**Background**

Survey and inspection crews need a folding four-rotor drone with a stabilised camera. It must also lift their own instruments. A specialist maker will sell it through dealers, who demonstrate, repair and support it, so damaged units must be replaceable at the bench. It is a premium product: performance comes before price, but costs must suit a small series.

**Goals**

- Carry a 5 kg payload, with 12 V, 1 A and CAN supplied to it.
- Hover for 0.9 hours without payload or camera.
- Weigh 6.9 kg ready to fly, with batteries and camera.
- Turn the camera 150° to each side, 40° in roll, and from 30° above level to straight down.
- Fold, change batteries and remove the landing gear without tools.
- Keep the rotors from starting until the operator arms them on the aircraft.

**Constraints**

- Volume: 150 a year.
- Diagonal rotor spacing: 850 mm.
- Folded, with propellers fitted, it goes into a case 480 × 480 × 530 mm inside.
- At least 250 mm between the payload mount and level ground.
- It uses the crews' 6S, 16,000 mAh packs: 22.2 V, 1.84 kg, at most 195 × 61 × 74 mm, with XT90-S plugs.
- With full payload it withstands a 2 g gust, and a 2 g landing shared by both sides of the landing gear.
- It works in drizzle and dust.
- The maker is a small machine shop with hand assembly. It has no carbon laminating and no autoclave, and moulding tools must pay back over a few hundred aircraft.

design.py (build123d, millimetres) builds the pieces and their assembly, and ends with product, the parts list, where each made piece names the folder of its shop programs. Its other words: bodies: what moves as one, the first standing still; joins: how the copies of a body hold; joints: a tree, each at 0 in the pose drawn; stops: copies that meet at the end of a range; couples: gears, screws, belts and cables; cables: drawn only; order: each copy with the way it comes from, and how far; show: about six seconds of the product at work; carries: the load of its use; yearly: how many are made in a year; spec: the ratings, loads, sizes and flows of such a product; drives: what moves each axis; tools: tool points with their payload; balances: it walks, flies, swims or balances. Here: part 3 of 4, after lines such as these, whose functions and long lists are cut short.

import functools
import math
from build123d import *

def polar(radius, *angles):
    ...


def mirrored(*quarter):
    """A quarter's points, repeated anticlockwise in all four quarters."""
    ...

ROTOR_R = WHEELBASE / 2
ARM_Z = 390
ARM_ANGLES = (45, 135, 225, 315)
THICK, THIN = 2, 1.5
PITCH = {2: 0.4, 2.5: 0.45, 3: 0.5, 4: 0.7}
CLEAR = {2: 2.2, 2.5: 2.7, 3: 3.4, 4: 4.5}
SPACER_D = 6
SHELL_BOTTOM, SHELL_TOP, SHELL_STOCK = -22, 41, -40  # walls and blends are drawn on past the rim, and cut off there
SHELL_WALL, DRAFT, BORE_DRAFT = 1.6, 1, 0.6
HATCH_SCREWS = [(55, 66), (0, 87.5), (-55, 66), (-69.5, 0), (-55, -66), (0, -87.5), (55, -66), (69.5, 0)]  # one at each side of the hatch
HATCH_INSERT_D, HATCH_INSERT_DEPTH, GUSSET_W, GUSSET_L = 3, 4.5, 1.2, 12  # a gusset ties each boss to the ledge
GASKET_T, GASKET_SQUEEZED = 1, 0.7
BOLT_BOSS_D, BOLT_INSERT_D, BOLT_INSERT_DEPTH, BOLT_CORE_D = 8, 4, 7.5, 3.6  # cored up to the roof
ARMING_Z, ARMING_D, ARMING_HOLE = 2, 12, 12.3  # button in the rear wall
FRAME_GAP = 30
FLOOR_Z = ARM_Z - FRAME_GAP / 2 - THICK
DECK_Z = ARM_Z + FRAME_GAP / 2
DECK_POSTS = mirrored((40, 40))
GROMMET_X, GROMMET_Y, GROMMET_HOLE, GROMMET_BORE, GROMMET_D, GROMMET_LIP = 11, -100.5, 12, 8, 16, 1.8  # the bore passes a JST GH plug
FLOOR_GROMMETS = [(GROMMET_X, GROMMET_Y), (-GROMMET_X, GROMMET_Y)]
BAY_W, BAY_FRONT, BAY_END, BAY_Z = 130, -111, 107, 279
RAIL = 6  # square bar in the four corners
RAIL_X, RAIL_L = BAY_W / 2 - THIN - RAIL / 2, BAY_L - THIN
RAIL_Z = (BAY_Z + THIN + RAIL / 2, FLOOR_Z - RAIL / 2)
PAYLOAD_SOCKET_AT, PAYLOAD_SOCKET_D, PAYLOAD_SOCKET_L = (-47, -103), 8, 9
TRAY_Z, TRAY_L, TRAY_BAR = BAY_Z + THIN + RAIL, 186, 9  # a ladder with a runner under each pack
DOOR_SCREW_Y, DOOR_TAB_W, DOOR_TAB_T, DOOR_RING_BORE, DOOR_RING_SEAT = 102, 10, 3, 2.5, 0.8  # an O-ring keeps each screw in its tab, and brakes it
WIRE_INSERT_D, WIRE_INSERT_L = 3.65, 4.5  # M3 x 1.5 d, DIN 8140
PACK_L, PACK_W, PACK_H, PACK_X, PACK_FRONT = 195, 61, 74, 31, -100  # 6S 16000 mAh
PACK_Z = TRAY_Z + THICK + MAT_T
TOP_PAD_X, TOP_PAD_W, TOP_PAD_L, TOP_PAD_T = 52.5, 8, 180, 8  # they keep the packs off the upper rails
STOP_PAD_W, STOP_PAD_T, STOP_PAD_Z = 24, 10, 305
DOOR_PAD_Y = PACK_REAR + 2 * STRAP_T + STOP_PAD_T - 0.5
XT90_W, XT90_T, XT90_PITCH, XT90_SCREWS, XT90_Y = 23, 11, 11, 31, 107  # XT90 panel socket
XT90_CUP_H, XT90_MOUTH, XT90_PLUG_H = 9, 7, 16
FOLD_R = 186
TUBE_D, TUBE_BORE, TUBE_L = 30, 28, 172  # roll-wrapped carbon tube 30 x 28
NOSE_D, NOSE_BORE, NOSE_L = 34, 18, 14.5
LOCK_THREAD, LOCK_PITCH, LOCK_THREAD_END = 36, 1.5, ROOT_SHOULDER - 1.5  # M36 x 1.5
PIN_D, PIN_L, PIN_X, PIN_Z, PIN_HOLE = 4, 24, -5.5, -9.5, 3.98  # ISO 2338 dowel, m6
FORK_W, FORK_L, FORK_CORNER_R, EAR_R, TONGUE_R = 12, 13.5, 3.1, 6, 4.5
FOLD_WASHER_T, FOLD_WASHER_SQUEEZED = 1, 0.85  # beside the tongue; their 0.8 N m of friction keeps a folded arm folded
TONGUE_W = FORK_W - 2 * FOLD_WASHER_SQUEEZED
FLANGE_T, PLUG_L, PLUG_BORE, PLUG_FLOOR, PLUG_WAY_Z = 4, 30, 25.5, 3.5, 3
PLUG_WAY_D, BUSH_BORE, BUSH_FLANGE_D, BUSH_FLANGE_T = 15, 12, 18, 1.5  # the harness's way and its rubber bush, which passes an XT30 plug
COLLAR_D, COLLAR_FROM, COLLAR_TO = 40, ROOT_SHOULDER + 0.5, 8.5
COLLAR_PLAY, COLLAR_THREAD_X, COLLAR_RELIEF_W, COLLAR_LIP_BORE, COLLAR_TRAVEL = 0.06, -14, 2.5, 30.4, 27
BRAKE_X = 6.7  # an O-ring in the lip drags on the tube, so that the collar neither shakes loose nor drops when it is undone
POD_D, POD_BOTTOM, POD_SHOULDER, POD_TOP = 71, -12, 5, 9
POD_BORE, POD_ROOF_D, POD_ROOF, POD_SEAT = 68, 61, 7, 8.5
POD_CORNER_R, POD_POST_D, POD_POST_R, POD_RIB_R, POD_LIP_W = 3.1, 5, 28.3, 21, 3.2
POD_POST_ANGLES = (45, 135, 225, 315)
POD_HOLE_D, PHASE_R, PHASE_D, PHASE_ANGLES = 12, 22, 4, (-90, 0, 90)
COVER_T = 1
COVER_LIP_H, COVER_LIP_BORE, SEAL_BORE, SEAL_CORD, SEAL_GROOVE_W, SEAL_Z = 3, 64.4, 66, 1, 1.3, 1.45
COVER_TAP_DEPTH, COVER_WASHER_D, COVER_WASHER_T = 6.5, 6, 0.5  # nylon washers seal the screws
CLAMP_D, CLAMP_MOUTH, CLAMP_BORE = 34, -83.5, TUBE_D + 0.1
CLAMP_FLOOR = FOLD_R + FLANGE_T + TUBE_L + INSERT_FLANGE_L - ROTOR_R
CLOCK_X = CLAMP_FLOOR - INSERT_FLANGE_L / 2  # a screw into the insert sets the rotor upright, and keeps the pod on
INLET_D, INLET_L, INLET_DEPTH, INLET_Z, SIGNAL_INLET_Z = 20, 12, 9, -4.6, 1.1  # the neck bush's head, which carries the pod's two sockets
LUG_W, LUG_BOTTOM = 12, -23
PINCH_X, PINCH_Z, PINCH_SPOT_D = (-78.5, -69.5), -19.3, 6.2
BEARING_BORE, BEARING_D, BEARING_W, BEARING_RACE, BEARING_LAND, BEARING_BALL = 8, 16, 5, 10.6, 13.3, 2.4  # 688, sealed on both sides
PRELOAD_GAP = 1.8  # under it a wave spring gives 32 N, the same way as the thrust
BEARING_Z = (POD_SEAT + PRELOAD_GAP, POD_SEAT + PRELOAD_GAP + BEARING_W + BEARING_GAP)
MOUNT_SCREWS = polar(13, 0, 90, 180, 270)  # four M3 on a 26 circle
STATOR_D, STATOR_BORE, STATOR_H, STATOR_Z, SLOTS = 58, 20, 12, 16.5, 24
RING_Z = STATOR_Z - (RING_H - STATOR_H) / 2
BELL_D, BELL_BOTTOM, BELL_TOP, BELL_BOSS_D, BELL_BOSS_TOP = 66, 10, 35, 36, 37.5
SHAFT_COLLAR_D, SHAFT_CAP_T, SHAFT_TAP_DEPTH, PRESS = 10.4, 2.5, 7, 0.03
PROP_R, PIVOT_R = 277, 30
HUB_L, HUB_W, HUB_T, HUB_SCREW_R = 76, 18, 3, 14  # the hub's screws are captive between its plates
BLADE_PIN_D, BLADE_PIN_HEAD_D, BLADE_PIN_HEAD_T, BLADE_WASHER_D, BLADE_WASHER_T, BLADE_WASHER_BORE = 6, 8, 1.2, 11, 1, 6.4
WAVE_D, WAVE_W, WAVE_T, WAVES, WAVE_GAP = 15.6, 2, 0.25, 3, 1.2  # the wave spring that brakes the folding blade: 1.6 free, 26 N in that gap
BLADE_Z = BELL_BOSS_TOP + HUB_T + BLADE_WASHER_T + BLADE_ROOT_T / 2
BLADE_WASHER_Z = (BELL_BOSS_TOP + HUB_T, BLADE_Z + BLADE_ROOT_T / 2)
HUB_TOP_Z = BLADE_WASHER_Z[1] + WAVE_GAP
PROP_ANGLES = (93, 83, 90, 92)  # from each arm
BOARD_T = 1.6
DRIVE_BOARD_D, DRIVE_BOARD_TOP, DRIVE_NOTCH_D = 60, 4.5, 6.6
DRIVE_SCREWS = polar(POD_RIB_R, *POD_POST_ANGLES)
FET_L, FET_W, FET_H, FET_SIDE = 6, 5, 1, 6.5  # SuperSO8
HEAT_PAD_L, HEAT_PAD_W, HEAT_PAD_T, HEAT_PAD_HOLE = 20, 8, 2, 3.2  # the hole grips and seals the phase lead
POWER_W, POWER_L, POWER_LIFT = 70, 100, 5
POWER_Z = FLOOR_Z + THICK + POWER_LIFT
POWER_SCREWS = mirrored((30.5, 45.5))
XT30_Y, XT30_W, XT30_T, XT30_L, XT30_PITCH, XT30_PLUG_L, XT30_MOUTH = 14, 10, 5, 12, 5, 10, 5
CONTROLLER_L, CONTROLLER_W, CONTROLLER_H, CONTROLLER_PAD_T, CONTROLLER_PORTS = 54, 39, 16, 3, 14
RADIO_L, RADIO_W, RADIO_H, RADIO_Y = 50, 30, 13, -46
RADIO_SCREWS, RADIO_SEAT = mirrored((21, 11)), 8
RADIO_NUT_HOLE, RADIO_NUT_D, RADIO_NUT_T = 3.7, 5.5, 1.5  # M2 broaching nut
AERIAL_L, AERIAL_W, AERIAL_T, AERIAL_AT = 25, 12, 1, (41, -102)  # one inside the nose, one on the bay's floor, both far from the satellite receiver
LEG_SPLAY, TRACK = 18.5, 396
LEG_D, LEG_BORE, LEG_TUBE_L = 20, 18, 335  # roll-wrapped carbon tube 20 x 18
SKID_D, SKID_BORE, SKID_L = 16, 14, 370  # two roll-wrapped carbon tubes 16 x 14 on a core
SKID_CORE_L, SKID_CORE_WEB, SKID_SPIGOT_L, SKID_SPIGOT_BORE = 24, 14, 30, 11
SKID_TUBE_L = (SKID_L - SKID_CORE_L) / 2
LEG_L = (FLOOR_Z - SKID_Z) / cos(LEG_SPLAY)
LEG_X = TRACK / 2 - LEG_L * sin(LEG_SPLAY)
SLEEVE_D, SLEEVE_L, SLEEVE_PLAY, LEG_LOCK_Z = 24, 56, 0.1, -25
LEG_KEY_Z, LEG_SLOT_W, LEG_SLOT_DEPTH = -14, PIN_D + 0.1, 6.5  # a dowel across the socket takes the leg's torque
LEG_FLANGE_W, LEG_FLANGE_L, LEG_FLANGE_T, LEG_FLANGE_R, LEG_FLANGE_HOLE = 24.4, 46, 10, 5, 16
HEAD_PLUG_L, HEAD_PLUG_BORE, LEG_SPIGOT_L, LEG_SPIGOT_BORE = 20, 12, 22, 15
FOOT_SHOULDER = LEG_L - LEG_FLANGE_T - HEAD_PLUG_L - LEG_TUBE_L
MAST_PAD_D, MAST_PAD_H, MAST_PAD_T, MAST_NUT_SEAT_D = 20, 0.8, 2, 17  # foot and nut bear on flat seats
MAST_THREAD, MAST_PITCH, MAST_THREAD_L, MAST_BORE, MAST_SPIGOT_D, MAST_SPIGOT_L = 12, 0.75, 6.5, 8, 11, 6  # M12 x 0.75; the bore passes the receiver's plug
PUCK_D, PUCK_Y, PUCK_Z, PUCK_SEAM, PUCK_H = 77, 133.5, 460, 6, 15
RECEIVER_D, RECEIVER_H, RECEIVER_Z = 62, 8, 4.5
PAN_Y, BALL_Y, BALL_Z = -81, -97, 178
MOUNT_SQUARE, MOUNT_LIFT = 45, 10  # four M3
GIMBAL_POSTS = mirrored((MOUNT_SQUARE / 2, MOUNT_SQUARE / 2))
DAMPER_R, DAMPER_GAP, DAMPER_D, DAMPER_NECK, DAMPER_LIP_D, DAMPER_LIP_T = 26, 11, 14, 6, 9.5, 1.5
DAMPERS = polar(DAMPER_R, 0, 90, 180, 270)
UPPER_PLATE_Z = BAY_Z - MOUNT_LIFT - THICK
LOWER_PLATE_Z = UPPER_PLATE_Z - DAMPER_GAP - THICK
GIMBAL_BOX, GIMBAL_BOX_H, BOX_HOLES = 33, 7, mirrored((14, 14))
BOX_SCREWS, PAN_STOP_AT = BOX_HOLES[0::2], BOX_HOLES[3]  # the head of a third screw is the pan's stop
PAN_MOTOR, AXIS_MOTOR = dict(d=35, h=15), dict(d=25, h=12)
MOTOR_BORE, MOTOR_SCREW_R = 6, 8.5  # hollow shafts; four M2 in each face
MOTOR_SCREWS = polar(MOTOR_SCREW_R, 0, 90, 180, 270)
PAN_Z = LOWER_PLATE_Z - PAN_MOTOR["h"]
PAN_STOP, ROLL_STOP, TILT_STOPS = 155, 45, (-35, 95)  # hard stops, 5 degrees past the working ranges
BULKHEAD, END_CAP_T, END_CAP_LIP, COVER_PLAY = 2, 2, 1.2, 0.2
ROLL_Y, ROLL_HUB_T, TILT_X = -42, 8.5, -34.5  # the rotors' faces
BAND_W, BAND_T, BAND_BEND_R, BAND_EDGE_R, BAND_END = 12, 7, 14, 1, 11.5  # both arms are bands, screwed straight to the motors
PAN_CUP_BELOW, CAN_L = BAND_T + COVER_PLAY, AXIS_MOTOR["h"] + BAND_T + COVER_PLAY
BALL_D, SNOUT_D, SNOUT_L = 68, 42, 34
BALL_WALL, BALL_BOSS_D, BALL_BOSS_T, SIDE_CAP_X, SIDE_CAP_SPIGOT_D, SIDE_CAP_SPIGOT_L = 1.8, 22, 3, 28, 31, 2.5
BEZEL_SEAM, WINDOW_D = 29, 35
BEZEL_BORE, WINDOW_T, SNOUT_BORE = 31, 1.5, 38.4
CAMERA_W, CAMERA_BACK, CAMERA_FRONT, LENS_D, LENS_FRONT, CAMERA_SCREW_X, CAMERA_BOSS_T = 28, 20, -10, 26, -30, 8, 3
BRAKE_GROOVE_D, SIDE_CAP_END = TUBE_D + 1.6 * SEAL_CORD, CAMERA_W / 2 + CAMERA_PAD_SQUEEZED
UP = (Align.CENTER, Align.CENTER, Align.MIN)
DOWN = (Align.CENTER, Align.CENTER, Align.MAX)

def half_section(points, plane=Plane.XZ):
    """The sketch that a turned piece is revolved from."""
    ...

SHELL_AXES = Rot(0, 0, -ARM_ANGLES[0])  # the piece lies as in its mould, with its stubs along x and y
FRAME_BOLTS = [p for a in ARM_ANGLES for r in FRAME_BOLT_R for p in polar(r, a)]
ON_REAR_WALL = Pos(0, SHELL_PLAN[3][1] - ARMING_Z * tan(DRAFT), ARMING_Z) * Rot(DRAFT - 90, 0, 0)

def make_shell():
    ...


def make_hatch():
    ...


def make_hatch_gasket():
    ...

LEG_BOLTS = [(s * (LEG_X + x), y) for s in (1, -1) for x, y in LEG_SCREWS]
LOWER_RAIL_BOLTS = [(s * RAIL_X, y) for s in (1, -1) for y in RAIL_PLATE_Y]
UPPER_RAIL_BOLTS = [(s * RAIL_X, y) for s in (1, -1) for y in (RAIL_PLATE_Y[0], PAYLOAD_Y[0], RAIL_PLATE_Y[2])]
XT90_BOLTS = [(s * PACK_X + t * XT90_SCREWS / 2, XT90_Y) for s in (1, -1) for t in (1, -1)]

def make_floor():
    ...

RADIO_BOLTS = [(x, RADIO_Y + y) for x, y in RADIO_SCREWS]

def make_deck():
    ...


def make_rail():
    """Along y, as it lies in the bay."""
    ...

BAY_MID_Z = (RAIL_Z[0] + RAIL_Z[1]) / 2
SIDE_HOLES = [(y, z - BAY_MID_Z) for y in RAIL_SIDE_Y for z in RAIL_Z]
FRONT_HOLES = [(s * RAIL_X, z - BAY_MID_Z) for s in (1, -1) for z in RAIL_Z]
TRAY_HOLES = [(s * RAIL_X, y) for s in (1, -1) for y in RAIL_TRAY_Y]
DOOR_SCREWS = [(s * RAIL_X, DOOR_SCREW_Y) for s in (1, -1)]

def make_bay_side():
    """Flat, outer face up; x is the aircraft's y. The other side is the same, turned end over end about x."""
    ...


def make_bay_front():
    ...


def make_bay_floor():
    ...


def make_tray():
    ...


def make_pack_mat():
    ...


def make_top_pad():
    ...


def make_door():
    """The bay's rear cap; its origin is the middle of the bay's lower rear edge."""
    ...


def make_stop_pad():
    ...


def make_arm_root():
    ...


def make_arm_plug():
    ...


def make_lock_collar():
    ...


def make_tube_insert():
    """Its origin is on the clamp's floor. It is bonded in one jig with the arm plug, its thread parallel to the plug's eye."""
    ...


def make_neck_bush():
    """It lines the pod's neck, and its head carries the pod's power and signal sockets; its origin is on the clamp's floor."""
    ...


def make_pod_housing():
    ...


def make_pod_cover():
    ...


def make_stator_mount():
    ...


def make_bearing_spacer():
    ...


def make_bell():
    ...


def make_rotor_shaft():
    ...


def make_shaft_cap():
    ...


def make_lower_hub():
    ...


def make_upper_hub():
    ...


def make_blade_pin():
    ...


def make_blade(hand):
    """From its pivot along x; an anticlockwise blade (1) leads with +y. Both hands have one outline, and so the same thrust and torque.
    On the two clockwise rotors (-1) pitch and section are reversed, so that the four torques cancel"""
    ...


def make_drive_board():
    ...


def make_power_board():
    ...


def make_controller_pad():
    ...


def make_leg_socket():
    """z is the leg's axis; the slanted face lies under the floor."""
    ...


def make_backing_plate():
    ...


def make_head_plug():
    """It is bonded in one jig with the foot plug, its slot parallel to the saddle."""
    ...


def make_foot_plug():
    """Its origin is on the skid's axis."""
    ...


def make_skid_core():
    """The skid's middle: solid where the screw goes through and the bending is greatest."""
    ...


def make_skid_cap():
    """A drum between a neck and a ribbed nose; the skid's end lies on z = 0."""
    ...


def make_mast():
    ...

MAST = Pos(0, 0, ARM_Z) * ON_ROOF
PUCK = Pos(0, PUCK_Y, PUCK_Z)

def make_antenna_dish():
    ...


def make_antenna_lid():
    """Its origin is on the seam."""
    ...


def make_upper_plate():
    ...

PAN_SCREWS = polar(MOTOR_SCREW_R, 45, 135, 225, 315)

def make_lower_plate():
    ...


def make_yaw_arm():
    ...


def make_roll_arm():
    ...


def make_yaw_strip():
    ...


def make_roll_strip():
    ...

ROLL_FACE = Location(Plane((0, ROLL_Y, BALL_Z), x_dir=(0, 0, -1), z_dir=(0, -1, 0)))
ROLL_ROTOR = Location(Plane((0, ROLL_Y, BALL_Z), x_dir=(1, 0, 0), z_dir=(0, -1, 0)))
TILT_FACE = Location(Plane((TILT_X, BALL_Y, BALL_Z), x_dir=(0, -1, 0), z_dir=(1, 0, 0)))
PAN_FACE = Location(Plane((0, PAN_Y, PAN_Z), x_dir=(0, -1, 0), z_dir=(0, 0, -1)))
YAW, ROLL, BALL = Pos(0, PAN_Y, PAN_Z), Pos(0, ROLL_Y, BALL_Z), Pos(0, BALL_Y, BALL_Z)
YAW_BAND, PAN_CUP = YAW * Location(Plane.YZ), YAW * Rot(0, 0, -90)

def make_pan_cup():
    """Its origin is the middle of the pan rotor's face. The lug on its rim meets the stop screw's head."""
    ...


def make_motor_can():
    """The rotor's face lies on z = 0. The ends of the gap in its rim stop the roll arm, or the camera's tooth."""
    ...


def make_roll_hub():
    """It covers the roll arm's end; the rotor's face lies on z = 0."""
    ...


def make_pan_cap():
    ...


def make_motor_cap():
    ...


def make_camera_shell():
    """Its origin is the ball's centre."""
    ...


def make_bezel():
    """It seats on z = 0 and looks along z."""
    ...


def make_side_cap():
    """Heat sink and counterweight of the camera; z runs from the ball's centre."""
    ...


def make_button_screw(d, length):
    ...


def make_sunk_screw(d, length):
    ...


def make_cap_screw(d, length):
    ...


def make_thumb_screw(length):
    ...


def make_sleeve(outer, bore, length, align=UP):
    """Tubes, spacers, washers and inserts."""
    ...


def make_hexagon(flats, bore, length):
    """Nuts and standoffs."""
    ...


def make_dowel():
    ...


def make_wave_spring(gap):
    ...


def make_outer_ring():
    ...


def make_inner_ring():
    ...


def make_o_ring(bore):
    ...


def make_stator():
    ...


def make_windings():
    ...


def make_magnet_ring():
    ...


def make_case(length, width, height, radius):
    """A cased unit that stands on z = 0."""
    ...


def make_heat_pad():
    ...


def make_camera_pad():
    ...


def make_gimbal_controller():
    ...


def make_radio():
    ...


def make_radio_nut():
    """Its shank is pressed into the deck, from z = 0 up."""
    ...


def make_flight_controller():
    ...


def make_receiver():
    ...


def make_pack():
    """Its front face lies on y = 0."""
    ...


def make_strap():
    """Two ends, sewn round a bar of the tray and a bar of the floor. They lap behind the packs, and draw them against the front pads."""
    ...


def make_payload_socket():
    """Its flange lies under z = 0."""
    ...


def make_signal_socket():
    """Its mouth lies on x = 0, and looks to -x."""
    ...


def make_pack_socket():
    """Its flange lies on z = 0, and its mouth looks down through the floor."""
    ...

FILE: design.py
def make_plug(wide, thick, nose, length):
    """A keyed power plug: the nose goes up into its socket, the grip hangs under z = 0."""
    with BuildPart() as plug:
        with BuildSketch():
            RectangleRounded(wide, thick, thick / 7)
        extrude(amount=-length)
        with BuildSketch():
            RectangleRounded(wide - 1.96, thick - 1.96, 1)
        extrude(amount=nose)
    return plug.part


def make_lead_socket():
    """It lies on the board at z = 0, its mouth on x = 0."""
    with BuildPart() as socket:
        Box(XT30_L, XT30_W, XT30_T, align=(Align.MAX, Align.CENTER, Align.MIN))
        with BuildSketch(Plane.YZ):
            with Locations((0, XT30_T / 2)):
                RectangleRounded(XT30_W - 2, XT30_T - 2, 1)
        extrude(amount=-XT30_MOUTH, mode=Mode.SUBTRACT)
    return socket.part


def make_grommet(panel):
    with BuildPart() as grommet:
        revolve(half_section([(GROMMET_BORE, -GROMMET_LIP, 0.4), (GROMMET_D, -GROMMET_LIP, -0.7), (GROMMET_D, 0), (GROMMET_HOLE, 0), (GROMMET_HOLE, panel), (GROMMET_D, panel), (GROMMET_D, panel + GROMMET_LIP, -0.7), (GROMMET_BORE, panel + GROMMET_LIP, 0.4)]), Axis.Z)
    return grommet.part


def make_cable_bush():
    """The flange seats on z = 0."""
    with BuildPart() as bush:
        revolve(half_section([(BUSH_BORE, -PLUG_FLOOR, -0.5), (PLUG_WAY_D - 0.05, -PLUG_FLOOR, 0.3), (PLUG_WAY_D - 0.05, 0), (BUSH_FLANGE_D, 0), (BUSH_FLANGE_D, BUSH_FLANGE_T), (BUSH_BORE, BUSH_FLANGE_T, -1)]), Axis.Z)
    return bush.part


def make_arming_button():
    """The head seats on z = 0."""
    with BuildPart() as button:
        revolve(half_section([(0, -18), (ARMING_D - 2, -18), (ARMING_D - 2, -12), (ARMING_D, -12), (ARMING_D, 0), (ARMING_D + 2, 0), (ARMING_D + 2, 1.5, 0.8), (9, 1.5), (9, 1.8), (0, 1.8)]), Axis.Z)
        with Locations((0, 0, -18)), GridLocations(5, 0, 2, 1):
            Box(0.5, 2.2, 5, align=DOWN)
    return button.part


def make_damper():
    """It stands between the plates, from z = 0 up."""
    half = [(DAMPER_LIP_D, -THICK - DAMPER_LIP_T, -0.6), (DAMPER_LIP_D, -THICK), (DAMPER_NECK, -THICK), (DAMPER_NECK, 0), (DAMPER_D, 0, -2.5)]
    with BuildPart() as damper:
        revolve(half_section([(3, half[0][1]), *half, *[(p[0], DAMPER_GAP - p[1], *p[2:]) for p in reversed(half)], (3, DAMPER_GAP - half[0][1])]), Axis.Z)
    return damper.part


def make_gimbal_stator(d, h):
    """The rotor's face lies on z = 0, the base on z = -h; the motor's socket is in the mouth of its bore."""
    with BuildPart() as stator:
        revolve(half_section([(MOTOR_BORE, -h), (d, -h), (d, 3.5 - h), (d - 4, 3.5 - h), (d - 4, -4.5), (MOTOR_BORE + 2.06, -4.5), (MOTOR_BORE + 2.06, 2 - h), (MOTOR_BORE, 2 - h)]), Axis.Z)
        with Locations(*[(x, y, -h) for x, y in MOTOR_SCREWS]):
            Cylinder(2 / 2, 4, align=UP, mode=Mode.SUBTRACT)
    return stator.part


def make_gimbal_rotor(d, h):
    with BuildPart() as rotor:
        revolve(half_section([(MOTOR_BORE, 2.3 - h), (MOTOR_BORE + 2, 2.3 - h), (MOTOR_BORE + 2, -4.2), (d - 3.4, -4.2), (d - 3.4, 4 - h), (d, 4 - h), (d, 0, 0.4), (MOTOR_BORE, 0)]), Axis.Z)
        with Locations(*MOTOR_SCREWS):
            Cylinder(2 / 2, 3.8, align=DOWN, mode=Mode.SUBTRACT)
    return rotor.part


def make_camera():
    """It looks along z, from the ball's centre."""
    with BuildPart() as camera:
        with Locations((0, 0, -CAMERA_BACK)):
            add(make_case(CAMERA_W, CAMERA_W, CAMERA_BACK - CAMERA_FRONT, 3))
            with GridLocations(2 * CAMERA_SCREW_X, 0, 2, 1):
                Cylinder(2 / 2, 4, align=UP, mode=Mode.SUBTRACT)
        revolve(half_section([(0, 0), (LENS_D, 0), (LENS_D, -LENS_FRONT, 0.5), (LENS_D - 4, -LENS_FRONT), (LENS_D - 10, -LENS_FRONT - 2), (0, -LENS_FRONT - 1)]), Axis.Z)
    return camera.part


def make_window():
    with BuildPart() as window:
        Cylinder(WINDOW_D / 2, WINDOW_T, align=UP)
    return window.part


# Places
OVER = Rot(180, 0, 0)
TO_X = Rot(0, 90, 0)
ARMS = [Pos(0, 0, ARM_Z) * Rot(0, 0, a) for a in ARM_ANGLES]
FOLDS = [arm * Pos(FOLD_R, 0, 0) for arm in ARMS]
PODS = [arm * Pos(ROTOR_R, 0, 0) for arm in ARMS]
ROTORS = [pod * Rot(0, 0, a) for pod, a in zip(PODS, PROP_ANGLES)]
PIVOTS = [rotor * Rot(0, 0, a) * Pos(PIVOT_R, 0, 0) for rotor in ROTORS for a in (0, 180)]
PHASES = [pod * Rot(0, 0, a) * Pos(PHASE_R, 0, DRIVE_BOARD_TOP) for pod in PODS for a in PHASE_ANGLES]
SIDES = [Rot(0, 0, 0), Rot(0, 0, 180)]
LEGS = [side * Pos(LEG_X, 0, FLOOR_Z) * Rot(0, -LEG_SPLAY, 0) for side in SIDES]
FEET = [leg * Pos(0, 0, -LEG_L) for leg in LEGS]
BAY_SIDES = [Location(Plane((s * (BAY_W / 2 - THIN), 0, BAY_MID_Z), x_dir=(0, 1, 0), z_dir=(s, 0, 0))) for s in (1, -1)]
BAY_FACE = Location(Plane((0, BAY_FRONT + THIN, BAY_MID_Z), x_dir=(1, 0, 0), z_dir=(0, -1, 0)))
ARMING = Pos(0, 0, ARM_Z) * ON_REAR_WALL
LEAD_SOCKETS = [Pos(x * POWER_W / 2, y * XT30_Y, POWER_Z + BOARD_T) * Rot(0, 0, 90 - 90 * x) for x, y in mirrored((1, 1))]
INLET_MOUTH = CLAMP_FLOOR - INLET_L + INLET_DEPTH - XT30_L
POD_INLETS = [pod * Pos(INLET_MOUTH, 0, INLET_Z - XT30_T / 2) * Rot(0, 0, 180) for pod in PODS]
AERIALS = [Pos(0, 0, ARM_Z) * Rot(0, 0, 180) * ON_REAR_WALL * Pos(0, 0, -SHELL_WALL) * OVER, Pos(*AERIAL_AT, BAY_Z + THIN)]
SKID_ENDS = [foot * Rot(turn, 0, 0) for foot in FEET for turn in (90, -90)]
LENS = BALL * Rot(90, 0, 0)
HATCH_Z = ARM_Z + SHELL_TOP - THIN
STOP_PADS = [(PACK_X, BAY_FRONT + THIN, -90), (-PACK_X, BAY_FRONT + THIN, -90), (0, DOOR_PAD_Y, 90)]


def at(points, z, turn=Rot(0, 0, 0), origin=Pos(0, 0, 0)):
    return [origin * Pos(x, y, z) * turn for x, y in points]


def in_each(origins, points, z, turn=Rot(0, 0, 0)):
    return [place for origin in origins for place in at(points, z, turn, origin)]


def copies(part, places):
    return [place * part for place in places]


if __name__ == "__main__":
    blade_ccw, blade_cw = make_blade(1), make_blade(-1)
    button_3x6, button_3x8, sunk_2x6, sunk_3x8 = make_button_screw(3, 6), make_button_screw(3, 8), make_sunk_screw(2, 6), make_sunk_screw(3, 8)
    button_25x6, cap_2x5, cap_2x6, sunk_2x5, sunk_2x10 = make_button_screw(2.5, 6), make_cap_screw(2, 5), make_cap_screw(2, 6), make_sunk_screw(2, 5), make_sunk_screw(2, 10)
    assembly = Compound(children=[
        Pos(0, 0, ARM_Z) * SHELL_AXES.inverse() * make_shell(),  # Shell-1
        *copies(make_sleeve(BOLT_INSERT_D, 3, 6, DOWN), at(FRAME_BOLTS, DECK_Z + THICK, OVER)),  # Frame insert
        *copies(make_sleeve(HATCH_INSERT_D, 2, 4, DOWN), at(HATCH_SCREWS, HATCH_Z)),  # Hatch insert
        Pos(0, 0, HATCH_Z - GASKET_SQUEEZED) * make_hatch_gasket(),  # Hatch gasket-1
        Pos(0, 0, HATCH_Z) * make_hatch(),  # Hatch-1
        *copies(sunk_2x5, at(HATCH_SCREWS, HATCH_Z + THIN)),  # Hatch screw
        ARMING * make_arming_button(),  # Arming button-1
        ARMING * Pos(0, 0, -SHELL_WALL) * OVER * make_hexagon(ARMING_D + 2, ARMING_D, 3),  # Arming button nut-1
        MAST * make_mast(),  # Mast-1
        MAST * Pos(0, 0, -MAST_PAD_T) * OVER * make_hexagon(MAST_THREAD + 2, MAST_THREAD, 3),  # Mast nut-1
        PUCK * make_antenna_dish(),  # Antenna dish-1
        PUCK * Pos(0, 0, RECEIVER_Z) * make_receiver(),  # Satellite receiver-1
        PUCK * Pos(0, 0, PUCK_SEAM) * make_antenna_lid(),  # Antenna lid-1
        Pos(0, 0, DECK_Z) * make_deck(),  # Deck-1
        Pos(0, 0, DECK_Z + THICK) * make_controller_pad(),  # Controller pad-1
        Pos(0, 0, DECK_Z + THICK + CONTROLLER_PAD_T) * make_flight_controller(),  # Flight controller-1
        Pos(0, RADIO_Y, DECK_Z + THICK) * make_radio(),  # Radio-1
        *copies(make_radio_nut(), at(RADIO_BOLTS, DECK_Z)),  # Radio nut
        *copies(make_cap_screw(2, 12), at(RADIO_BOLTS, DECK_Z + THICK + RADIO_SEAT)),  # Radio screw
        *copies(make_case(AERIAL_L, AERIAL_W, AERIAL_T, 1), AERIALS),  # Link aerial
        Pos(0, 0, FLOOR_Z) * make_floor(),  # Floor-1
        *copies(make_sleeve(SPACER_D, 3.2, FRAME_GAP), at(FRAME_BOLTS, FLOOR_Z + THICK)),  # Root sleeve
        *copies(make_cap_screw(3, 40), at(FRAME_BOLTS, FLOOR_Z, OVER)),  # Frame bolt
        *copies(make_sleeve(SPACER_D, 3, FRAME_GAP), at(DECK_POSTS, FLOOR_Z + THICK)),  # Deck post
        *copies(button_3x8, at(DECK_POSTS, FLOOR_Z, OVER) + at(DECK_POSTS, DECK_Z + THICK)),  # Post screw
        *copies(make_sleeve(SPACER_D, 3.2, POWER_LIFT), at(POWER_SCREWS, FLOOR_Z + THICK)),  # Board spacer
        Pos(0, 0, POWER_Z) * make_power_board(),  # Power board-1
        *copies(make_button_screw(3, 14), at(POWER_SCREWS, FLOOR_Z, OVER)),  # Power board screw
        *copies(make_hexagon(5.5, 3, 4), at(POWER_SCREWS, POWER_Z + BOARD_T)),  # Power board nut
        *copies(make_lead_socket(), LEAD_SOCKETS),  # Lead socket

        *copies(make_plug(XT30_W, XT30_T, XT30_MOUTH, XT30_PLUG_L), [s * Pos(0, 0, XT30_T / 2) * Rot(90, -90, 0) for s in LEAD_SOCKETS + POD_INLETS]),  # Lead plug
        *copies(make_pack_socket(), at([(PACK_X, XT90_Y), (-PACK_X, XT90_Y)], FLOOR_Z + THICK)),  # Pack socket
        *copies(button_3x6, at(XT90_BOLTS, FLOOR_Z, OVER)),  # Socket screw
        *copies(make_grommet(THICK), at(FLOOR_GROMMETS, FLOOR_Z)),  # Floor grommet
        *copies(make_top_pad(), at([(TOP_PAD_X, 0), (-TOP_PAD_X, 0)], FLOOR_Z - TOP_PAD_T)),  # Top pad
        *copies(make_rail(), [Pos(s * RAIL_X, 0, z) for z in RAIL_Z for s in (1, -1)]),  # Rail
        *copies(make_sleeve(WIRE_INSERT_D, 3, WIRE_INSERT_L), at(DOOR_SCREWS, BAY_Z + THIN + 0.2)),  # Wire insert
        *copies(make_bay_side(), BAY_SIDES),  # Bay side
        BAY_FACE * make_bay_front(),  # Bay front-1
        Pos(0, 0, BAY_Z) * make_bay_floor(),  # Bay floor-1
        Pos(0, 0, TRAY_Z) * make_tray(),  # Tray-1
        *copies(sunk_2x6, in_each(BAY_SIDES, SIDE_HOLES, THIN) + at(FRONT_HOLES, THIN, origin=BAY_FACE) + at(TRAY_HOLES, TRAY_Z + THICK)),  # Panel screw
        Pos(0, 0, TRAY_Z + THICK) * make_pack_mat(),  # Pack mat-1
        *copies(button_3x6, at(LOWER_RAIL_BOLTS, BAY_Z, OVER)),  # Lower rail screw
        *copies(button_3x8, at(UPPER_RAIL_BOLTS, FLOOR_Z + THICK)),  # Upper rail screw
        Pos(*FLOOR_GROMMETS[0], BAY_Z) * make_grommet(THIN),  # Bay grommet-1
        Pos(*PAYLOAD_SOCKET_AT, BAY_Z) * make_payload_socket(),  # Payload socket-1
        Pos(*PAYLOAD_SOCKET_AT, BAY_Z + THIN) * make_hexagon(PAYLOAD_SOCKET_D + 2, PAYLOAD_SOCKET_D, 2.5),  # Payload socket nut-1
        *copies(make_stop_pad(), [Pos(x, y, STOP_PAD_Z) * Rot(turn, 0, 0) for x, y, turn in STOP_PADS]),  # Stop pad
        *copies(make_pack(), at([(PACK_X, PACK_FRONT), (-PACK_X, PACK_FRONT)], PACK_Z)),  # Battery pack
        Pos(0, 0, 0) * make_strap(),  # Pack strap-1
        *copies(make_plug(XT90_W, XT90_T, XT90_MOUTH, XT90_PLUG_H), at([(PACK_X, XT90_Y), (-PACK_X, XT90_Y)], FLOOR_Z + THICK - XT90_MOUTH - 1)),  # Pack plug
        Pos(0, BAY_END, BAY_Z) * make_door(),  # Door-1
        *copies(make_thumb_screw(8), at(DOOR_SCREWS, BAY_Z - DOOR_TAB_T, OVER)),  # Door screw
        *copies(make_o_ring(DOOR_RING_BORE), at(DOOR_SCREWS, BAY_Z - DOOR_RING_SEAT / 2)),  # Door screw ring
        *copies(make_leg_socket(), LEGS),  # Leg socket
        *copies(make_dowel(), in_each(LEGS, [(0, -PIN_L / 2)], LEG_KEY_Z, Rot(-90, 0, 0))),  # Leg dowel
        *copies(make_backing_plate(), at([(LEG_X, 0), (-LEG_X, 0)], FLOOR_Z + THICK)),  # Backing plate
        *copies(make_button_screw(3, 12), at(LEG_BOLTS, FLOOR_Z + 2 * THICK)),  # Leg socket screw
        *copies(make_head_plug(), in_each(LEGS, [(0, 0)], -LEG_FLANGE_T - HEAD_PLUG_L)),  # Head plug
        *copies(make_sleeve(LEG_D, LEG_BORE, LEG_TUBE_L), in_each(FEET, [(0, 0)], FOOT_SHOULDER)),  # Leg tube
        *copies(make_foot_plug(), FEET),  # Foot plug
        *copies(make_sleeve(SKID_D, SKID_BORE, SKID_TUBE_L), in_each(SKID_ENDS, [(0, 0)], SKID_CORE_L / 2)),  # Skid
        *copies(make_skid_core(), FEET),  # Skid core
        *copies(make_button_screw(4, 25), in_each(FEET, [(0, 0)], -SKID_D / 2, OVER)),  # Skid screw
        *copies(make_skid_cap(), in_each(SKID_ENDS, [(0, 0)], SKID_L / 2)),  # Skid cap
        *copies(make_thumb_screw(8), [leg * Pos(0, 0, LEG_LOCK_Z) * Rot(turn, 0, 0) * Pos(0, 0, SLEEVE_D / 2) for leg, turn in zip(LEGS, (-90, 90))]),  # Leg release screw
        *copies(make_arm_root(), FOLDS),  # Arm root
        *copies(make_dowel(), in_each(FOLDS, [(PIN_X, -PIN_L / 2)], PIN_Z, Rot(-90, 0, 0))),  # Hinge pin
        *copies(make_arm_plug(), FOLDS),  # Arm plug
        *copies(make_sleeve(2 * TONGUE_R, PIN_D + 0.1, FOLD_WASHER_T), [fold * Pos(PIN_X, 0, PIN_Z) * Rot(turn, 0, 0) * Pos(0, 0, TONGUE_W / 2) for fold in FOLDS for turn in (90, -90)]),  # Fold washer
        *copies(make_sleeve(TUBE_D, TUBE_BORE, TUBE_L), in_each(FOLDS, [(FLANGE_T, 0)], 0, TO_X)),  # Arm tube
        *copies(make_cable_bush(), in_each(FOLDS, [(PLUG_FLOOR, 0)], PLUG_WAY_Z, TO_X)),  # Cable bush
        *copies(make_tube_insert(), in_each(PODS, [(CLAMP_FLOOR, 0)], 0)),  # Tube insert
        *copies(make_neck_bush(), in_each(PODS, [(CLAMP_FLOOR, 0)], 0)),  # Neck bush
        *copies(make_lead_socket(), POD_INLETS),  # Pod inlet
        *copies(make_signal_socket(), in_each(PODS, [(CLAMP_FLOOR - INLET_L, 0)], SIGNAL_INLET_Z)),  # Signal inlet
        *copies(make_o_ring(TUBE_D), in_each(FOLDS, [(BRAKE_X, 0)], 0, TO_X)),  # Collar O-ring
        *copies(make_lock_collar(), [fold * TO_X for fold in FOLDS]),  # Lock collar
        *copies(make_pod_housing(), PODS),  # Pod housing
        *copies(make_cap_screw(3, 12), in_each(PODS, [(x, LUG_W / 2) for x in PINCH_X], PINCH_Z, Rot(-90, 0, 0))),  # Pinch screw
        *copies(make_sunk_screw(3, 6), in_each(PODS, [(CLOCK_X, CLAMP_D / 2)], 0, Rot(-90, 0, 0))),  # Clocking screw
        *copies(make_stator_mount(), in_each(PODS, [(0, 0)], POD_SEAT)),  # Stator mount
        *copies(button_3x6, in_each(PODS, MOUNT_SCREWS, POD_ROOF, OVER)),  # Mount screw
        *copies(make_outer_ring(), [pod * Pos(0, 0, z) for pod in PODS for z in BEARING_Z]),  # Bearing outer ring
        *copies(make_inner_ring(), [pod * Pos(0, 0, z) for pod in PODS for z in BEARING_Z]),  # Bearing inner ring
        *copies(make_bearing_spacer(), in_each(PODS, [(0, 0)], BEARING_Z[0] + BEARING_W)),  # Bearing spacer
        *copies(make_wave_spring(PRELOAD_GAP), in_each(PODS, [(0, 0)], POD_SEAT + PRELOAD_GAP / 2)),  # Bearing spring
        *copies(make_stator(), in_each(PODS, [(0, 0)], STATOR_Z)),  # Stator
        *copies(make_windings(), in_each(PODS, [(0, 0)], STATOR_Z)),  # Stator windings
        *copies(make_drive_board(), in_each(PODS, [(0, 0)], DRIVE_BOARD_TOP - BOARD_T)),  # Drive board
        *copies(make_case(FET_W, FET_L, FET_H, 0.2), in_each(PHASES, [(0, FET_SIDE), (0, -FET_SIDE)], 0)),  # Power transistor
        *copies(make_heat_pad(), in_each(PHASES, [(0, 0)], POD_ROOF - DRIVE_BOARD_TOP - HEAT_PAD_T)),  # Heat pad
        *copies(button_25x6, in_each(PODS, DRIVE_SCREWS, DRIVE_BOARD_TOP - BOARD_T, OVER)),  # Drive board screw
        *copies(make_pod_cover(), in_each(PODS, [(0, 0)], POD_BOTTOM)),  # Pod cover
        *copies(make_o_ring(SEAL_BORE), in_each(PODS, [(0, 0)], POD_BOTTOM + SEAL_Z)),  # Cover seal
        *copies(make_sleeve(COVER_WASHER_D, CLEAR[2.5], COVER_WASHER_T), in_each(PODS, polar(POD_POST_R, *POD_POST_ANGLES), POD_BOTTOM - COVER_T, OVER)),  # Cover washer
        *copies(button_25x6, in_each(PODS, polar(POD_POST_R, *POD_POST_ANGLES), POD_BOTTOM - COVER_T - COVER_WASHER_T, OVER)),  # Cover screw
        *copies(make_bell(), ROTORS),  # Bell
        *copies(make_magnet_ring(), in_each(ROTORS, [(0, 0)], RING_Z)),  # Magnet ring
        *copies(make_rotor_shaft(), ROTORS),  # Rotor shaft
        *copies(make_shaft_cap(), in_each(ROTORS, [(0, 0)], BEARING_Z[0], OVER)),  # Shaft cap
        *copies(sunk_3x8, in_each(ROTORS, [(0, 0)], BEARING_Z[0] - SHAFT_CAP_T, OVER)),  # Shaft screw
        *copies(make_lower_hub(), in_each(ROTORS, [(0, 0)], BELL_BOSS_TOP)),  # Lower hub plate
        *copies(sunk_3x8, in_each(ROTORS, polar(HUB_SCREW_R, 0, 180), BELL_BOSS_TOP + HUB_T)),  # Hub screw
        *copies(make_blade_pin(), in_each(PIVOTS, [(0, 0)], BELL_BOSS_TOP)),  # Blade pin
        *copies(make_sleeve(BLADE_WASHER_D, BLADE_WASHER_BORE, BLADE_WASHER_T), [p * Pos(0, 0, z) for p in PIVOTS for z in BLADE_WASHER_Z]),  # Blade washer
        *copies(make_wave_spring(WAVE_GAP), in_each(PIVOTS, [(0, 0)], HUB_TOP_Z - WAVE_GAP / 2)),  # Blade spring
        *copies(blade_cw, in_each(PIVOTS[0:2] + PIVOTS[4:6], [(0, 0)], BLADE_Z)),  # Blade CW
        *copies(blade_ccw, in_each(PIVOTS[2:4] + PIVOTS[6:8], [(0, 0)], BLADE_Z)),  # Blade CCW
        *copies(make_upper_hub(), in_each(ROTORS, [(0, 0)], HUB_TOP_Z)),  # Upper hub plate
        *copies(sunk_3x8, in_each(ROTORS, [(-PIVOT_R, 0), (0, 0), (PIVOT_R, 0)], HUB_TOP_Z + HUB_T)),  # Blade screw
        *copies(make_sleeve(SPACER_D, 3, MOUNT_LIFT), at(GIMBAL_POSTS, BAY_Z - MOUNT_LIFT, origin=Pos(0, PAN_Y))),  # Gimbal post
        *copies(button_3x6, at(GIMBAL_POSTS, BAY_Z + THIN, origin=Pos(0, PAN_Y)) + at(GIMBAL_POSTS, UPPER_PLATE_Z, OVER, Pos(0, PAN_Y))),  # Gimbal post screw
        Pos(0, PAN_Y, UPPER_PLATE_Z) * make_upper_plate(),  # Upper damper plate-1
        *copies(make_damper(), at(DAMPERS, LOWER_PLATE_Z + THICK, origin=Pos(0, PAN_Y))),  # Damper
        Pos(0, PAN_Y, LOWER_PLATE_Z) * make_lower_plate(),  # Lower damper plate-1
        Pos(0, PAN_Y, LOWER_PLATE_Z + THICK) * make_gimbal_controller(),  # Gimbal controller-1
        *copies(sunk_2x5, at(BOX_SCREWS, LOWER_PLATE_Z, OVER, Pos(0, PAN_Y))),  # Controller screw
        Pos(0, PAN_Y) * Pos(*PAN_STOP_AT, LOWER_PLATE_Z) * OVER * cap_2x5,  # Pan stop screw-1
        PAN_FACE * Rot(0, 0, 45) * make_gimbal_stator(**PAN_MOTOR),  # Pan stator-1
        PAN_FACE * make_gimbal_rotor(**PAN_MOTOR),  # Pan rotor-1
        *copies(sunk_2x5, at(PAN_SCREWS, LOWER_PLATE_Z + THICK, origin=Pos(0, PAN_Y))),  # Pan stator screw
        YAW_BAND * make_yaw_arm(),  # Yaw arm-1
        YAW_BAND * make_yaw_strip(),  # Yaw strip-1
        *copies(sunk_2x10, at(MOTOR_SCREWS[0::2], -BAND_T, OVER, PAN_CUP)),  # Pan rotor screw
        PAN_CUP * make_pan_cup(),  # Pan cup-1
        PAN_CUP * Pos(0, 0, -PAN_CUP_BELOW) * make_pan_cap(),  # Pan cap-1
        ROLL_FACE * make_gimbal_stator(**AXIS_MOTOR),  # Roll stator-1
        ROLL_ROTOR * make_gimbal_rotor(**AXIS_MOTOR),  # Roll rotor-1
        *copies(sunk_2x10, in_each([ROLL_FACE, TILT_FACE], MOTOR_SCREWS[0::2], -AXIS_MOTOR["h"] - BAND_T, OVER)),  # Axis stator screw
        *copies(make_motor_can(), [ROLL_FACE, TILT_FACE]),  # Motor can
        *copies(cap_2x5, at(MOTOR_SCREWS[1::2], -BULKHEAD, OVER, PAN_CUP) + in_each([ROLL_FACE, TILT_FACE], MOTOR_SCREWS[1::2], -AXIS_MOTOR["h"] - BULKHEAD, OVER)),  # Can screw
        *copies(make_motor_cap(), in_each([ROLL_FACE, TILT_FACE], [(0, 0)], -CAN_L)),  # Motor cap
        ROLL * make_roll_arm(),  # Roll arm-1
        ROLL * make_roll_strip(),  # Roll strip-1
        *copies(sunk_2x10, at(MOTOR_SCREWS[0::2], BAND_T, origin=ROLL_ROTOR)),  # Roll rotor screw
        ROLL_ROTOR * make_roll_hub(),  # Roll hub-1
        TILT_FACE * make_gimbal_stator(**AXIS_MOTOR),  # Tilt stator-1
        TILT_FACE * make_gimbal_rotor(**AXIS_MOTOR),  # Tilt rotor-1
        BALL * make_camera_shell(),  # Camera shell-1
        *copies(cap_2x6, at(MOTOR_SCREWS, BALL_BOSS_T + 1, origin=TILT_FACE)),  # Tilt rotor screw
        LENS * make_camera(),  # Camera module-1
        *copies(cap_2x6, at([(CAMERA_SCREW_X, 0), (-CAMERA_SCREW_X, 0)], -CAMERA_BACK - CAMERA_BOSS_T, OVER, LENS)),  # Camera screw
        LENS * Pos(0, 0, BEZEL_SEAM) * make_bezel(),  # Bezel-1
        LENS * Pos(0, 0, SNOUT_L - WINDOW_T - 0.3) * make_window(),  # Window-1
        BALL * TO_X * make_side_cap(),  # Side cap-1
        BALL * TO_X * Pos(0, 0, SIDE_CAP_END - HEAT_PAD_T) * make_camera_pad(),  # Camera heat pad-1
    ])


# The product


def spot(place, *point):
    return [round(v, 3) for v in (place * Pos(*point)).position]


def way(place, *direction):
    return [round(v, 5) for v in ((place * Pos(*direction)).position - place.position).normalized()]


def named(piece, *numbers):
    return [f"{piece}-{n}" for n in numbers]


def of(piece, k, each=1):
    """The k-th set of a piece's copies."""
    return named(piece, *range(k * each + 1, (k + 1) * each + 1))


def tapped(d, points, z0, z1, pitch=None, male=False):
    return [{"male": male, "d": d, "pitch": pitch or PITCH[d], "from": [x, y, z0], "to": [x, y, z1]} for x, y in points]


def made(folder, material, finish, **more):
    return {"folder": folder, "material": material, "finish": finish, **more}


def bought(name, material, finish, grams, **more):
    return {"bought": name, "material": material, "finish": finish, "grams": grams, **more}


def screws(standard, *names):
    return {name: {"bought": standard, "finish": "blackened steel"} for name in names}


def gimbal_motor(axis, name, size, grams):
    return {f"{axis} stator": bought(name, "aluminium, steel and copper", BLACK, 0.6 * grams, threads=tapped(2, MOTOR_SCREWS, -size["h"], 4 - size["h"])),
            f"{axis} rotor": bought(name, "aluminium, steel and magnets", BLACK, 0.4 * grams, threads=tapped(2, MOTOR_SCREWS, 0, -3.8))}


ALLOY, STRONG_ALLOY, LAMINATE = "aluminium 6061-T6", "aluminium 7075-T6", "phenolic laminate"
BLACK, CARBON, WHITE, GLOSS = "black anodised", "#202022 plastic", "#dcdcde paint", "#121214 paint"
CENTRE = [(0, 0)]
MOTOR = "frameless outrunner motor 5812, 24 slots, 28 poles, 150 KV, 44.4 V, 1000 W peak"
PACK = "lithium polymer battery pack 6S 22.2 V 16000 mAh 10C, 195 x 61 x 74 at most, with protection, thermistor, pull tab and XT90-S plug"
ARMING_BUTTON = "sealed latching push button with nut, M12 barrel, 2 A"
PAYLOAD_SOCKET = "four-pole panel socket with nut, M8 barrel, 12 V 1 A and CAN"
THUMB = "knurled thumb screw M3 x 8, head 8 x 3.5"
THUMB_THREAD = tapped(3, CENTRE, 0, -8, male=True)

pieces = {
    "Shell": made("shell", "PA6-GF30", WHITE),
    "Hatch": made("hatch", LAMINATE, CARBON),
    "Hatch gasket": made("hatch_gasket", "foam", "black rubber"),
    "Deck": made("deck", LAMINATE, CARBON),
    "Floor": made("floor", STRONG_ALLOY, BLACK),
    "Controller pad": made("controller_pad", "foam", "black rubber"),
    "Power board": made("power_board", "FR4", "green plastic"),
    "Mast": made("mast", ALLOY, WHITE),
    "Antenna dish": made("antenna_dish", "PA12", WHITE),
    "Antenna lid": made("antenna_lid", "PA12", WHITE),
    "Rail": made("rail", ALLOY, BLACK, threads=tapped(WIRE_INSERT_D, [(0, DOOR_SCREW_Y)], -RAIL / 2, RAIL / 2, PITCH[3])),
    "Bay side": made("bay_side", LAMINATE, CARBON),
    "Bay front": made("bay_front", LAMINATE, CARBON),
    "Bay floor": made("bay_floor", LAMINATE, CARBON),
    "Tray": made("tray", ALLOY, BLACK),
    "Pack mat": made("pack_mat", "foam", "black rubber"),
    "Top pad": made("top_pad", "foam", "black rubber"),
    "Stop pad": made("stop_pad", "foam", "black rubber"),
    "Door": made("door", "PA12", "#202022 paint"),
    "Leg socket": made("leg_socket", ALLOY, BLACK),
    "Backing plate": made("backing_plate", ALLOY, BLACK),
    "Head plug": made("head_plug", ALLOY, BLACK),
    "Foot plug": made("foot_plug", ALLOY, BLACK),
    "Skid core": made("skid_core", STRONG_ALLOY, BLACK),
    "Skid cap": made("skid_cap", "rubber EPDM", "black rubber"),
    "Arm root": made("arm_root", ALLOY, BLACK, threads=[{"male": True, "d": LOCK_THREAD, "pitch": LOCK_PITCH, "from": [LOCK_THREAD_END, 0, 0], "to": [-NOSE_L, 0, 0]}]),
    "Arm plug": made("arm_plug", ALLOY, BLACK),
    "Tube insert": made("tube_insert", ALLOY, BLACK),
    "Neck bush": made("neck_bush", "PA12", "white plastic"),
    "Lock collar": made("lock_collar", ALLOY, BLACK, threads=tapped(LOCK_THREAD, CENTRE, COLLAR_FROM, COLLAR_THREAD_X, LOCK_PITCH)),
    "Pod housing": made("pod_housing", ALLOY, BLACK),
    "Pod cover": made("pod_cover", ALLOY, BLACK),
    "Stator mount": made("stator_mount", ALLOY, BLACK),
    "Bearing spacer": made("bearing_spacer", ALLOY, "aluminium"),
    "Drive board": made("drive_board", "FR4", "green plastic"),
    "Bell": made("bell", ALLOY, BLACK),
    "Rotor shaft": made("rotor_shaft", "stainless steel 420", "stainless steel"),
    "Shaft cap": made("shaft_cap", ALLOY, "aluminium"),
    "Lower hub plate": made("lower_hub", ALLOY, "#48484a anodised"),
    "Upper hub plate": made("upper_hub", ALLOY, "#48484a anodised"),
    "Blade pin": made("blade_pin", "stainless steel 303", "stainless steel"),
    "Blade CW": made("blade_cw", "PA6-GF30", "#444446 plastic"),
    "Blade CCW": made("blade_ccw", "PA6-GF30", "#444446 plastic"),
    "Upper damper plate": made("upper_plate", LAMINATE, CARBON),
    "Lower damper plate": made("lower_plate", LAMINATE, CARBON),
    "Yaw arm": made("yaw_arm", ALLOY, GLOSS),
    "Roll arm": made("roll_arm", ALLOY, GLOSS),
    "Yaw strip": made("yaw_strip", "PA12", GLOSS),
    "Roll strip": made("roll_strip", "PA12", GLOSS),
    "Pan cup": made("pan_cup", "PA12", GLOSS),
    "Motor can": made("motor_can", "PA12", GLOSS),
    "Roll hub": made("roll_hub", "PA12", GLOSS),
    "Pan cap": made("pan_cap", "PA12", GLOSS),
    "Motor cap": made("motor_cap", "PA12", GLOSS),
    "Camera shell": made("camera_shell", "PA12", GLOSS),
    "Bezel": made("bezel", "PA12", GLOSS),
    "Side cap": made("side_cap", ALLOY, GLOSS),
    "Heat pad": bought("soft thermal gap pad, 6 W/mK, 20 x 8 x 2, pierced", "filled silicone", "light blue rubber", 0.9),
    "Camera heat pad": bought("soft thermal gap pad, 6 W/mK, 18 round x 2", "filled silicone", "light blue rubber", 1.5),
    "Arm tube": bought("carbon fibre tube, roll-wrapped 30 x 28, 172 long", "carbon fibre", CARBON, 24.3),
    "Skid": bought("carbon fibre tube, roll-wrapped 16 x 14, 173 long", "carbon fibre", CARBON, 12.6),
    "Leg tube": bought("carbon fibre tube, roll-wrapped 20 x 18, 335 long", "carbon fibre", CARBON, 31),
    "Stator": bought(MOTOR, "laminated silicon steel", "steel", 82),
    "Stator windings": bought(MOTOR, "enamelled copper", "copper", 40),
    "Magnet ring": bought(MOTOR, "steel ring with neodymium magnets N42SH", "nickel", 51),
    "Bearing outer ring": {"bought": "BEARING 688"},
    "Bearing inner ring": {"bought": "BEARING 688"},
    "Cover seal": {"bought": f"ORING {SEAL_BORE}x{SEAL_CORD}"},
    "Collar O-ring": {"bought": f"ORING {TUBE_D}x{SEAL_CORD}"},
    "Door screw ring": {"bought": f"ORING {DOOR_RING_BORE}x{SEAL_CORD}"},
    "Cover washer": {"bought": "NYLON M2.5", "finish": "black plastic"},
    "Blade spring": bought("single-turn wave spring for a 16 mm bore, 1.6 free, 65 N/mm", "stainless spring steel 301", "stainless steel", 0.2, flexible=True),
    "Bearing spring": bought("single-turn wave spring for a 16 mm bore, 2.3 free, 65 N/mm", "stainless spring steel 301", "stainless steel", 0.2, flexible=True),
    "Hinge pin": {"bought": f"ISO2338 {PIN_D}x{PIN_L}"},
    "Leg dowel": {"bought": f"ISO2338 {PIN_D}x{PIN_L}"},
    "Fold washer": bought("self-adhesive friction washer 4.1 x 9 x 1, polyurethane rubber, 90 Shore A", "polyurethane rubber", "black rubber", 0.06),
    "Blade washer": bought("plastic washer M6, 6.4 x 11 x 1, thin, nylon", "nylon", "black plastic", 0.1),
    "Power transistor": bought("MOSFET BSC040N10NS5, 100 V 100 A, SuperSO8", "epoxy and copper", "black plastic", 0.1),
    "Battery pack": bought(PACK, "lithium polymer cells", "#30343c plastic", 1840),
    "Pack strap": bought("hook-and-loop battery strap of nylon webbing, 20 wide, in two sewn ends", "fabric", "black fabric", 3),
    "Pack plug": bought("XT90-S anti-spark plug, 90 A", "nylon and brass", "yellow plastic", 10),
    "Pack socket": bought("XT90E panel socket, 90 A", "nylon and brass", "yellow plastic", 9, threads=tapped(3, [(XT90_SCREWS / 2, 0), (-XT90_SCREWS / 2, 0)], 0, 4)),
    "Lead socket": bought("XT30PW board socket, 30 A", "nylon and brass", "yellow plastic", 1.5),
    "Lead plug": bought("XT30U plug, 30 A", "nylon and brass", "yellow plastic", 1),
    "Pod inlet": bought("XT30U cable socket, 30 A", "nylon and brass", "yellow plastic", 1),
    "Signal inlet": bought("JST GH socket, four ways, 1 A", "nylon and brass", "white plastic", 0.2),
    "Payload socket": bought(PAYLOAD_SOCKET, "nickel brass and nylon", "nickel", 2.5, threads=tapped(PAYLOAD_SOCKET_D, CENTRE, 0, PAYLOAD_SOCKET_L, 0.5, True)),
    "Payload socket nut": bought(PAYLOAD_SOCKET, "nickel brass", "nickel", 0.8, threads=tapped(PAYLOAD_SOCKET_D, CENTRE, 0, 2.5, 0.5)),
    "Link aerial": bought("self-adhesive flat aerial, 2.4 and 5.8 GHz, 25 x 12, with coaxial lead and U.FL plug", "circuit board", "black plastic", 0.8),
    "Flight controller": bought("flight controller with gyroscopes, accelerometers and barometer, 5 V 2.5 W", "aluminium case", "dark grey paint", 42),
    "Radio": bought("control and video radio, air unit with its own cooling, 12 V 6 W", "aluminium case", BLACK, 45),
    "Radio nut": bought("broaching nut M2 for laminate, knurled shank for a 3.7 hole", "stainless steel 303", "stainless steel", 0.3, threads=tapped(2, CENTRE, -RADIO_NUT_T, RADIO_NUT_T)),
    "Satellite receiver": bought("satellite receiver with patch aerial and compass, CAN, 5 V 0.5 W", "circuit board and ceramic", "green plastic", 34),
    "Arming button": bought(ARMING_BUTTON, "stainless steel 304", "stainless steel", 5.8, threads=tapped(ARMING_D, CENTRE, 0, -12, 0.75, True)),
    "Arming button nut": bought(ARMING_BUTTON, "nickel brass", "nickel", 1.1, threads=tapped(ARMING_D, CENTRE, 0, 3, 0.75)),
    "Gimbal controller": bought("three-axis gimbal controller with motor drivers, 12 V 10 W", "cased circuit board", "black plastic", 14, threads=tapped(2, BOX_HOLES, 0, 4)),
    **gimbal_motor("Pan", "hollow-shaft brushless gimbal motor 35 x 15 with magnetic encoder, 12 V", PAN_MOTOR, 46),
    **gimbal_motor("Roll", "hollow-shaft brushless gimbal motor 25 x 12 with magnetic encoder, 12 V", AXIS_MOTOR, 22),
    **gimbal_motor("Tilt", "hollow-shaft brushless gimbal motor 25 x 12 with magnetic encoder, 12 V", AXIS_MOTOR, 22),
    "Camera module": bought("4K camera module with lens and gyro, 12 V 3 W", "aluminium and glass", "black plastic", 62, threads=tapped(2, [(CAMERA_SCREW_X, 0), (-CAMERA_SCREW_X, 0)], -CAMERA_BACK, 4 - CAMERA_BACK)),
    "Window": bought("coated window glass 35 x 1.5", "glass", "dark grey clear", 3.6),
    "Damper": bought("silicone damper ball 14 x 11, for 6 mm holes", "silicone", "black rubber", 2),
    "Floor grommet": bought("rubber grommet for a 12 mm hole, 12 x 8, 2 mm panel", "rubber", "black rubber", 0.8, flexible=True),
    "Bay grommet": bought("rubber grommet for a 12 mm hole, 12 x 8, 1.5 mm panel", "rubber", "black rubber", 0.8, flexible=True),
    "Cable bush": bought("flanged rubber cable bush for a 15 mm hole, bore 12", "rubber", "black rubber", 0.5),
    "Root sleeve": bought("aluminium round spacer M3 x 30, plain, outside 6", "aluminium", "aluminium", 1.6),
    "Board spacer": bought("aluminium round spacer M3 x 5, plain, outside 6", "aluminium", "aluminium", 0.3),
    "Deck post": bought("aluminium round spacer M3 x 30, threaded, outside 6", "aluminium", BLACK, 1.8, threads=tapped(3, CENTRE, 0, FRAME_GAP)),
    "Gimbal post": bought("aluminium round spacer M3 x 10, threaded, outside 6", "aluminium", BLACK, 0.6, threads=tapped(3, CENTRE, 0, MOUNT_LIFT)),
    "Door screw": bought(THUMB, "stainless steel 303", "blackened steel", 1.7, threads=THUMB_THREAD),
    "Wire insert": bought("wire thread insert M3 x 1.5 d, DIN 8140", "stainless steel 304", "stainless steel", 0.1,
                          threads=tapped(3, CENTRE, 0, WIRE_INSERT_L) + tapped(WIRE_INSERT_D, CENTRE, 0, WIRE_INSERT_L, PITCH[3], True)),
    "Leg release screw": bought(f"{THUMB}, with a nylon locking patch", "stainless steel 303", "blackened steel", 1.7, threads=THUMB_THREAD),
    "Frame insert": {"bought": "INSERT M3x6"},
    "Hatch insert": {"bought": "INSERT M2x4"},
    "Mast nut": bought("brass fine-thread nut M12 x 0.75, 14 across, 3 thick", "brass", "nickel", 1.4, threads=tapped(MAST_THREAD, CENTRE, 0, 3, MAST_PITCH)),
    "Power board nut": {"bought": "ISO10511 M3"},
    **screws("ISO7380 M2.5x6", "Drive board screw", "Cover screw"),
    **screws("ISO7380 M3x6", "Socket screw", "Lower rail screw", "Mount screw", "Gimbal post screw"),
    **screws("ISO7380 M3x8", "Post screw", "Upper rail screw"),
    **screws("ISO7380 M3x12", "Leg socket screw"),
    **screws("ISO7380 M3x14", "Power board screw"),
    **screws("ISO4762 M3x40", "Frame bolt"),
    **screws("ISO7380 M4x25", "Skid screw"),
    **screws("ISO10642 M2x5", "Hatch screw", "Pan stator screw", "Controller screw"),
    **screws("ISO10642 M2x6", "Panel screw"),
    **screws("ISO10642 M2x10", "Pan rotor screw", "Axis stator screw", "Roll rotor screw"),
    **screws("ISO10642 M3x6", "Clocking screw"),
    **screws("ISO10642 M3x8", "Shaft screw", "Hub screw", "Blade screw"),
    **screws("ISO4762 M2x5", "Can screw", "Pan stop screw"),
    **screws("ISO4762 M2x6", "Tilt rotor screw", "Camera screw"),
    **screws("ISO4762 M2x12", "Radio screw"),
    **screws("ISO4762 M3x12", "Pinch screw"),
}

bodies = {
    "frame": ["Shell-1"],
    "pan": ["Pan rotor-1", "Yaw arm-1", "Yaw strip-1", *of("Pan rotor screw", 0, 2), "Pan cup-1", "Pan cap-1", "Roll stator-1", *of("Axis stator screw", 0, 2), "Motor can-1", *of("Can screw", 0, 4), "Motor cap-1"],
    "roll": ["Roll rotor-1", "Roll arm-1", "Roll strip-1", *of("Roll rotor screw", 0, 2), "Roll hub-1", "Tilt stator-1", *of("Axis stator screw", 1, 2), "Motor can-2", *of("Can screw", 2, 2), "Motor cap-2"],
    "camera": ["Tilt rotor-1", "Camera shell-1", *of("Tilt rotor screw", 0, 4), "Camera module-1", *of("Camera screw", 0, 2), "Bezel-1", "Window-1", "Side cap-1", "Camera heat pad-1"],
}
joints = [
    {"name": "pan", "type": "hinge", "on": "frame", "moves": "pan", "at": [0, PAN_Y, PAN_Z], "axis": [0, 0, 1], "range": [-PAN_STOP, PAN_STOP]},
    {"name": "roll", "type": "hinge", "on": "pan", "moves": "roll", "at": [0, ROLL_Y, BALL_Z], "axis": [0, 1, 0], "range": [-ROLL_STOP, ROLL_STOP]},
    {"name": "tilt", "type": "hinge", "on": "roll", "moves": "camera", "at": [TILT_X, BALL_Y, BALL_Z], "axis": [1, 0, 0], "range": list(TILT_STOPS)},
]
stops = [{"joint": joint["name"], "at": angle, "between": pair}
         for joint, pair in zip(joints, (["Pan cup-1", "Pan stop screw-1"], ["Roll arm-1", "Motor can-1"], ["Camera shell-1", "Motor can-2"])) for angle in joint["range"]]
couples = []
drives = [
    {"joint": "pan", "by": ["Pan stator-1", "Pan rotor-1"], "rated": 0.08, "peak": 0.15, "speed": 120},
    {"joint": "roll", "by": ["Roll stator-1", "Roll rotor-1"], "rated": 0.03, "peak": 0.06, "speed": 120},
    {"joint": "tilt", "by": ["Tilt stator-1", "Tilt rotor-1"], "rated": 0.03, "peak": 0.06, "speed": 120},
]
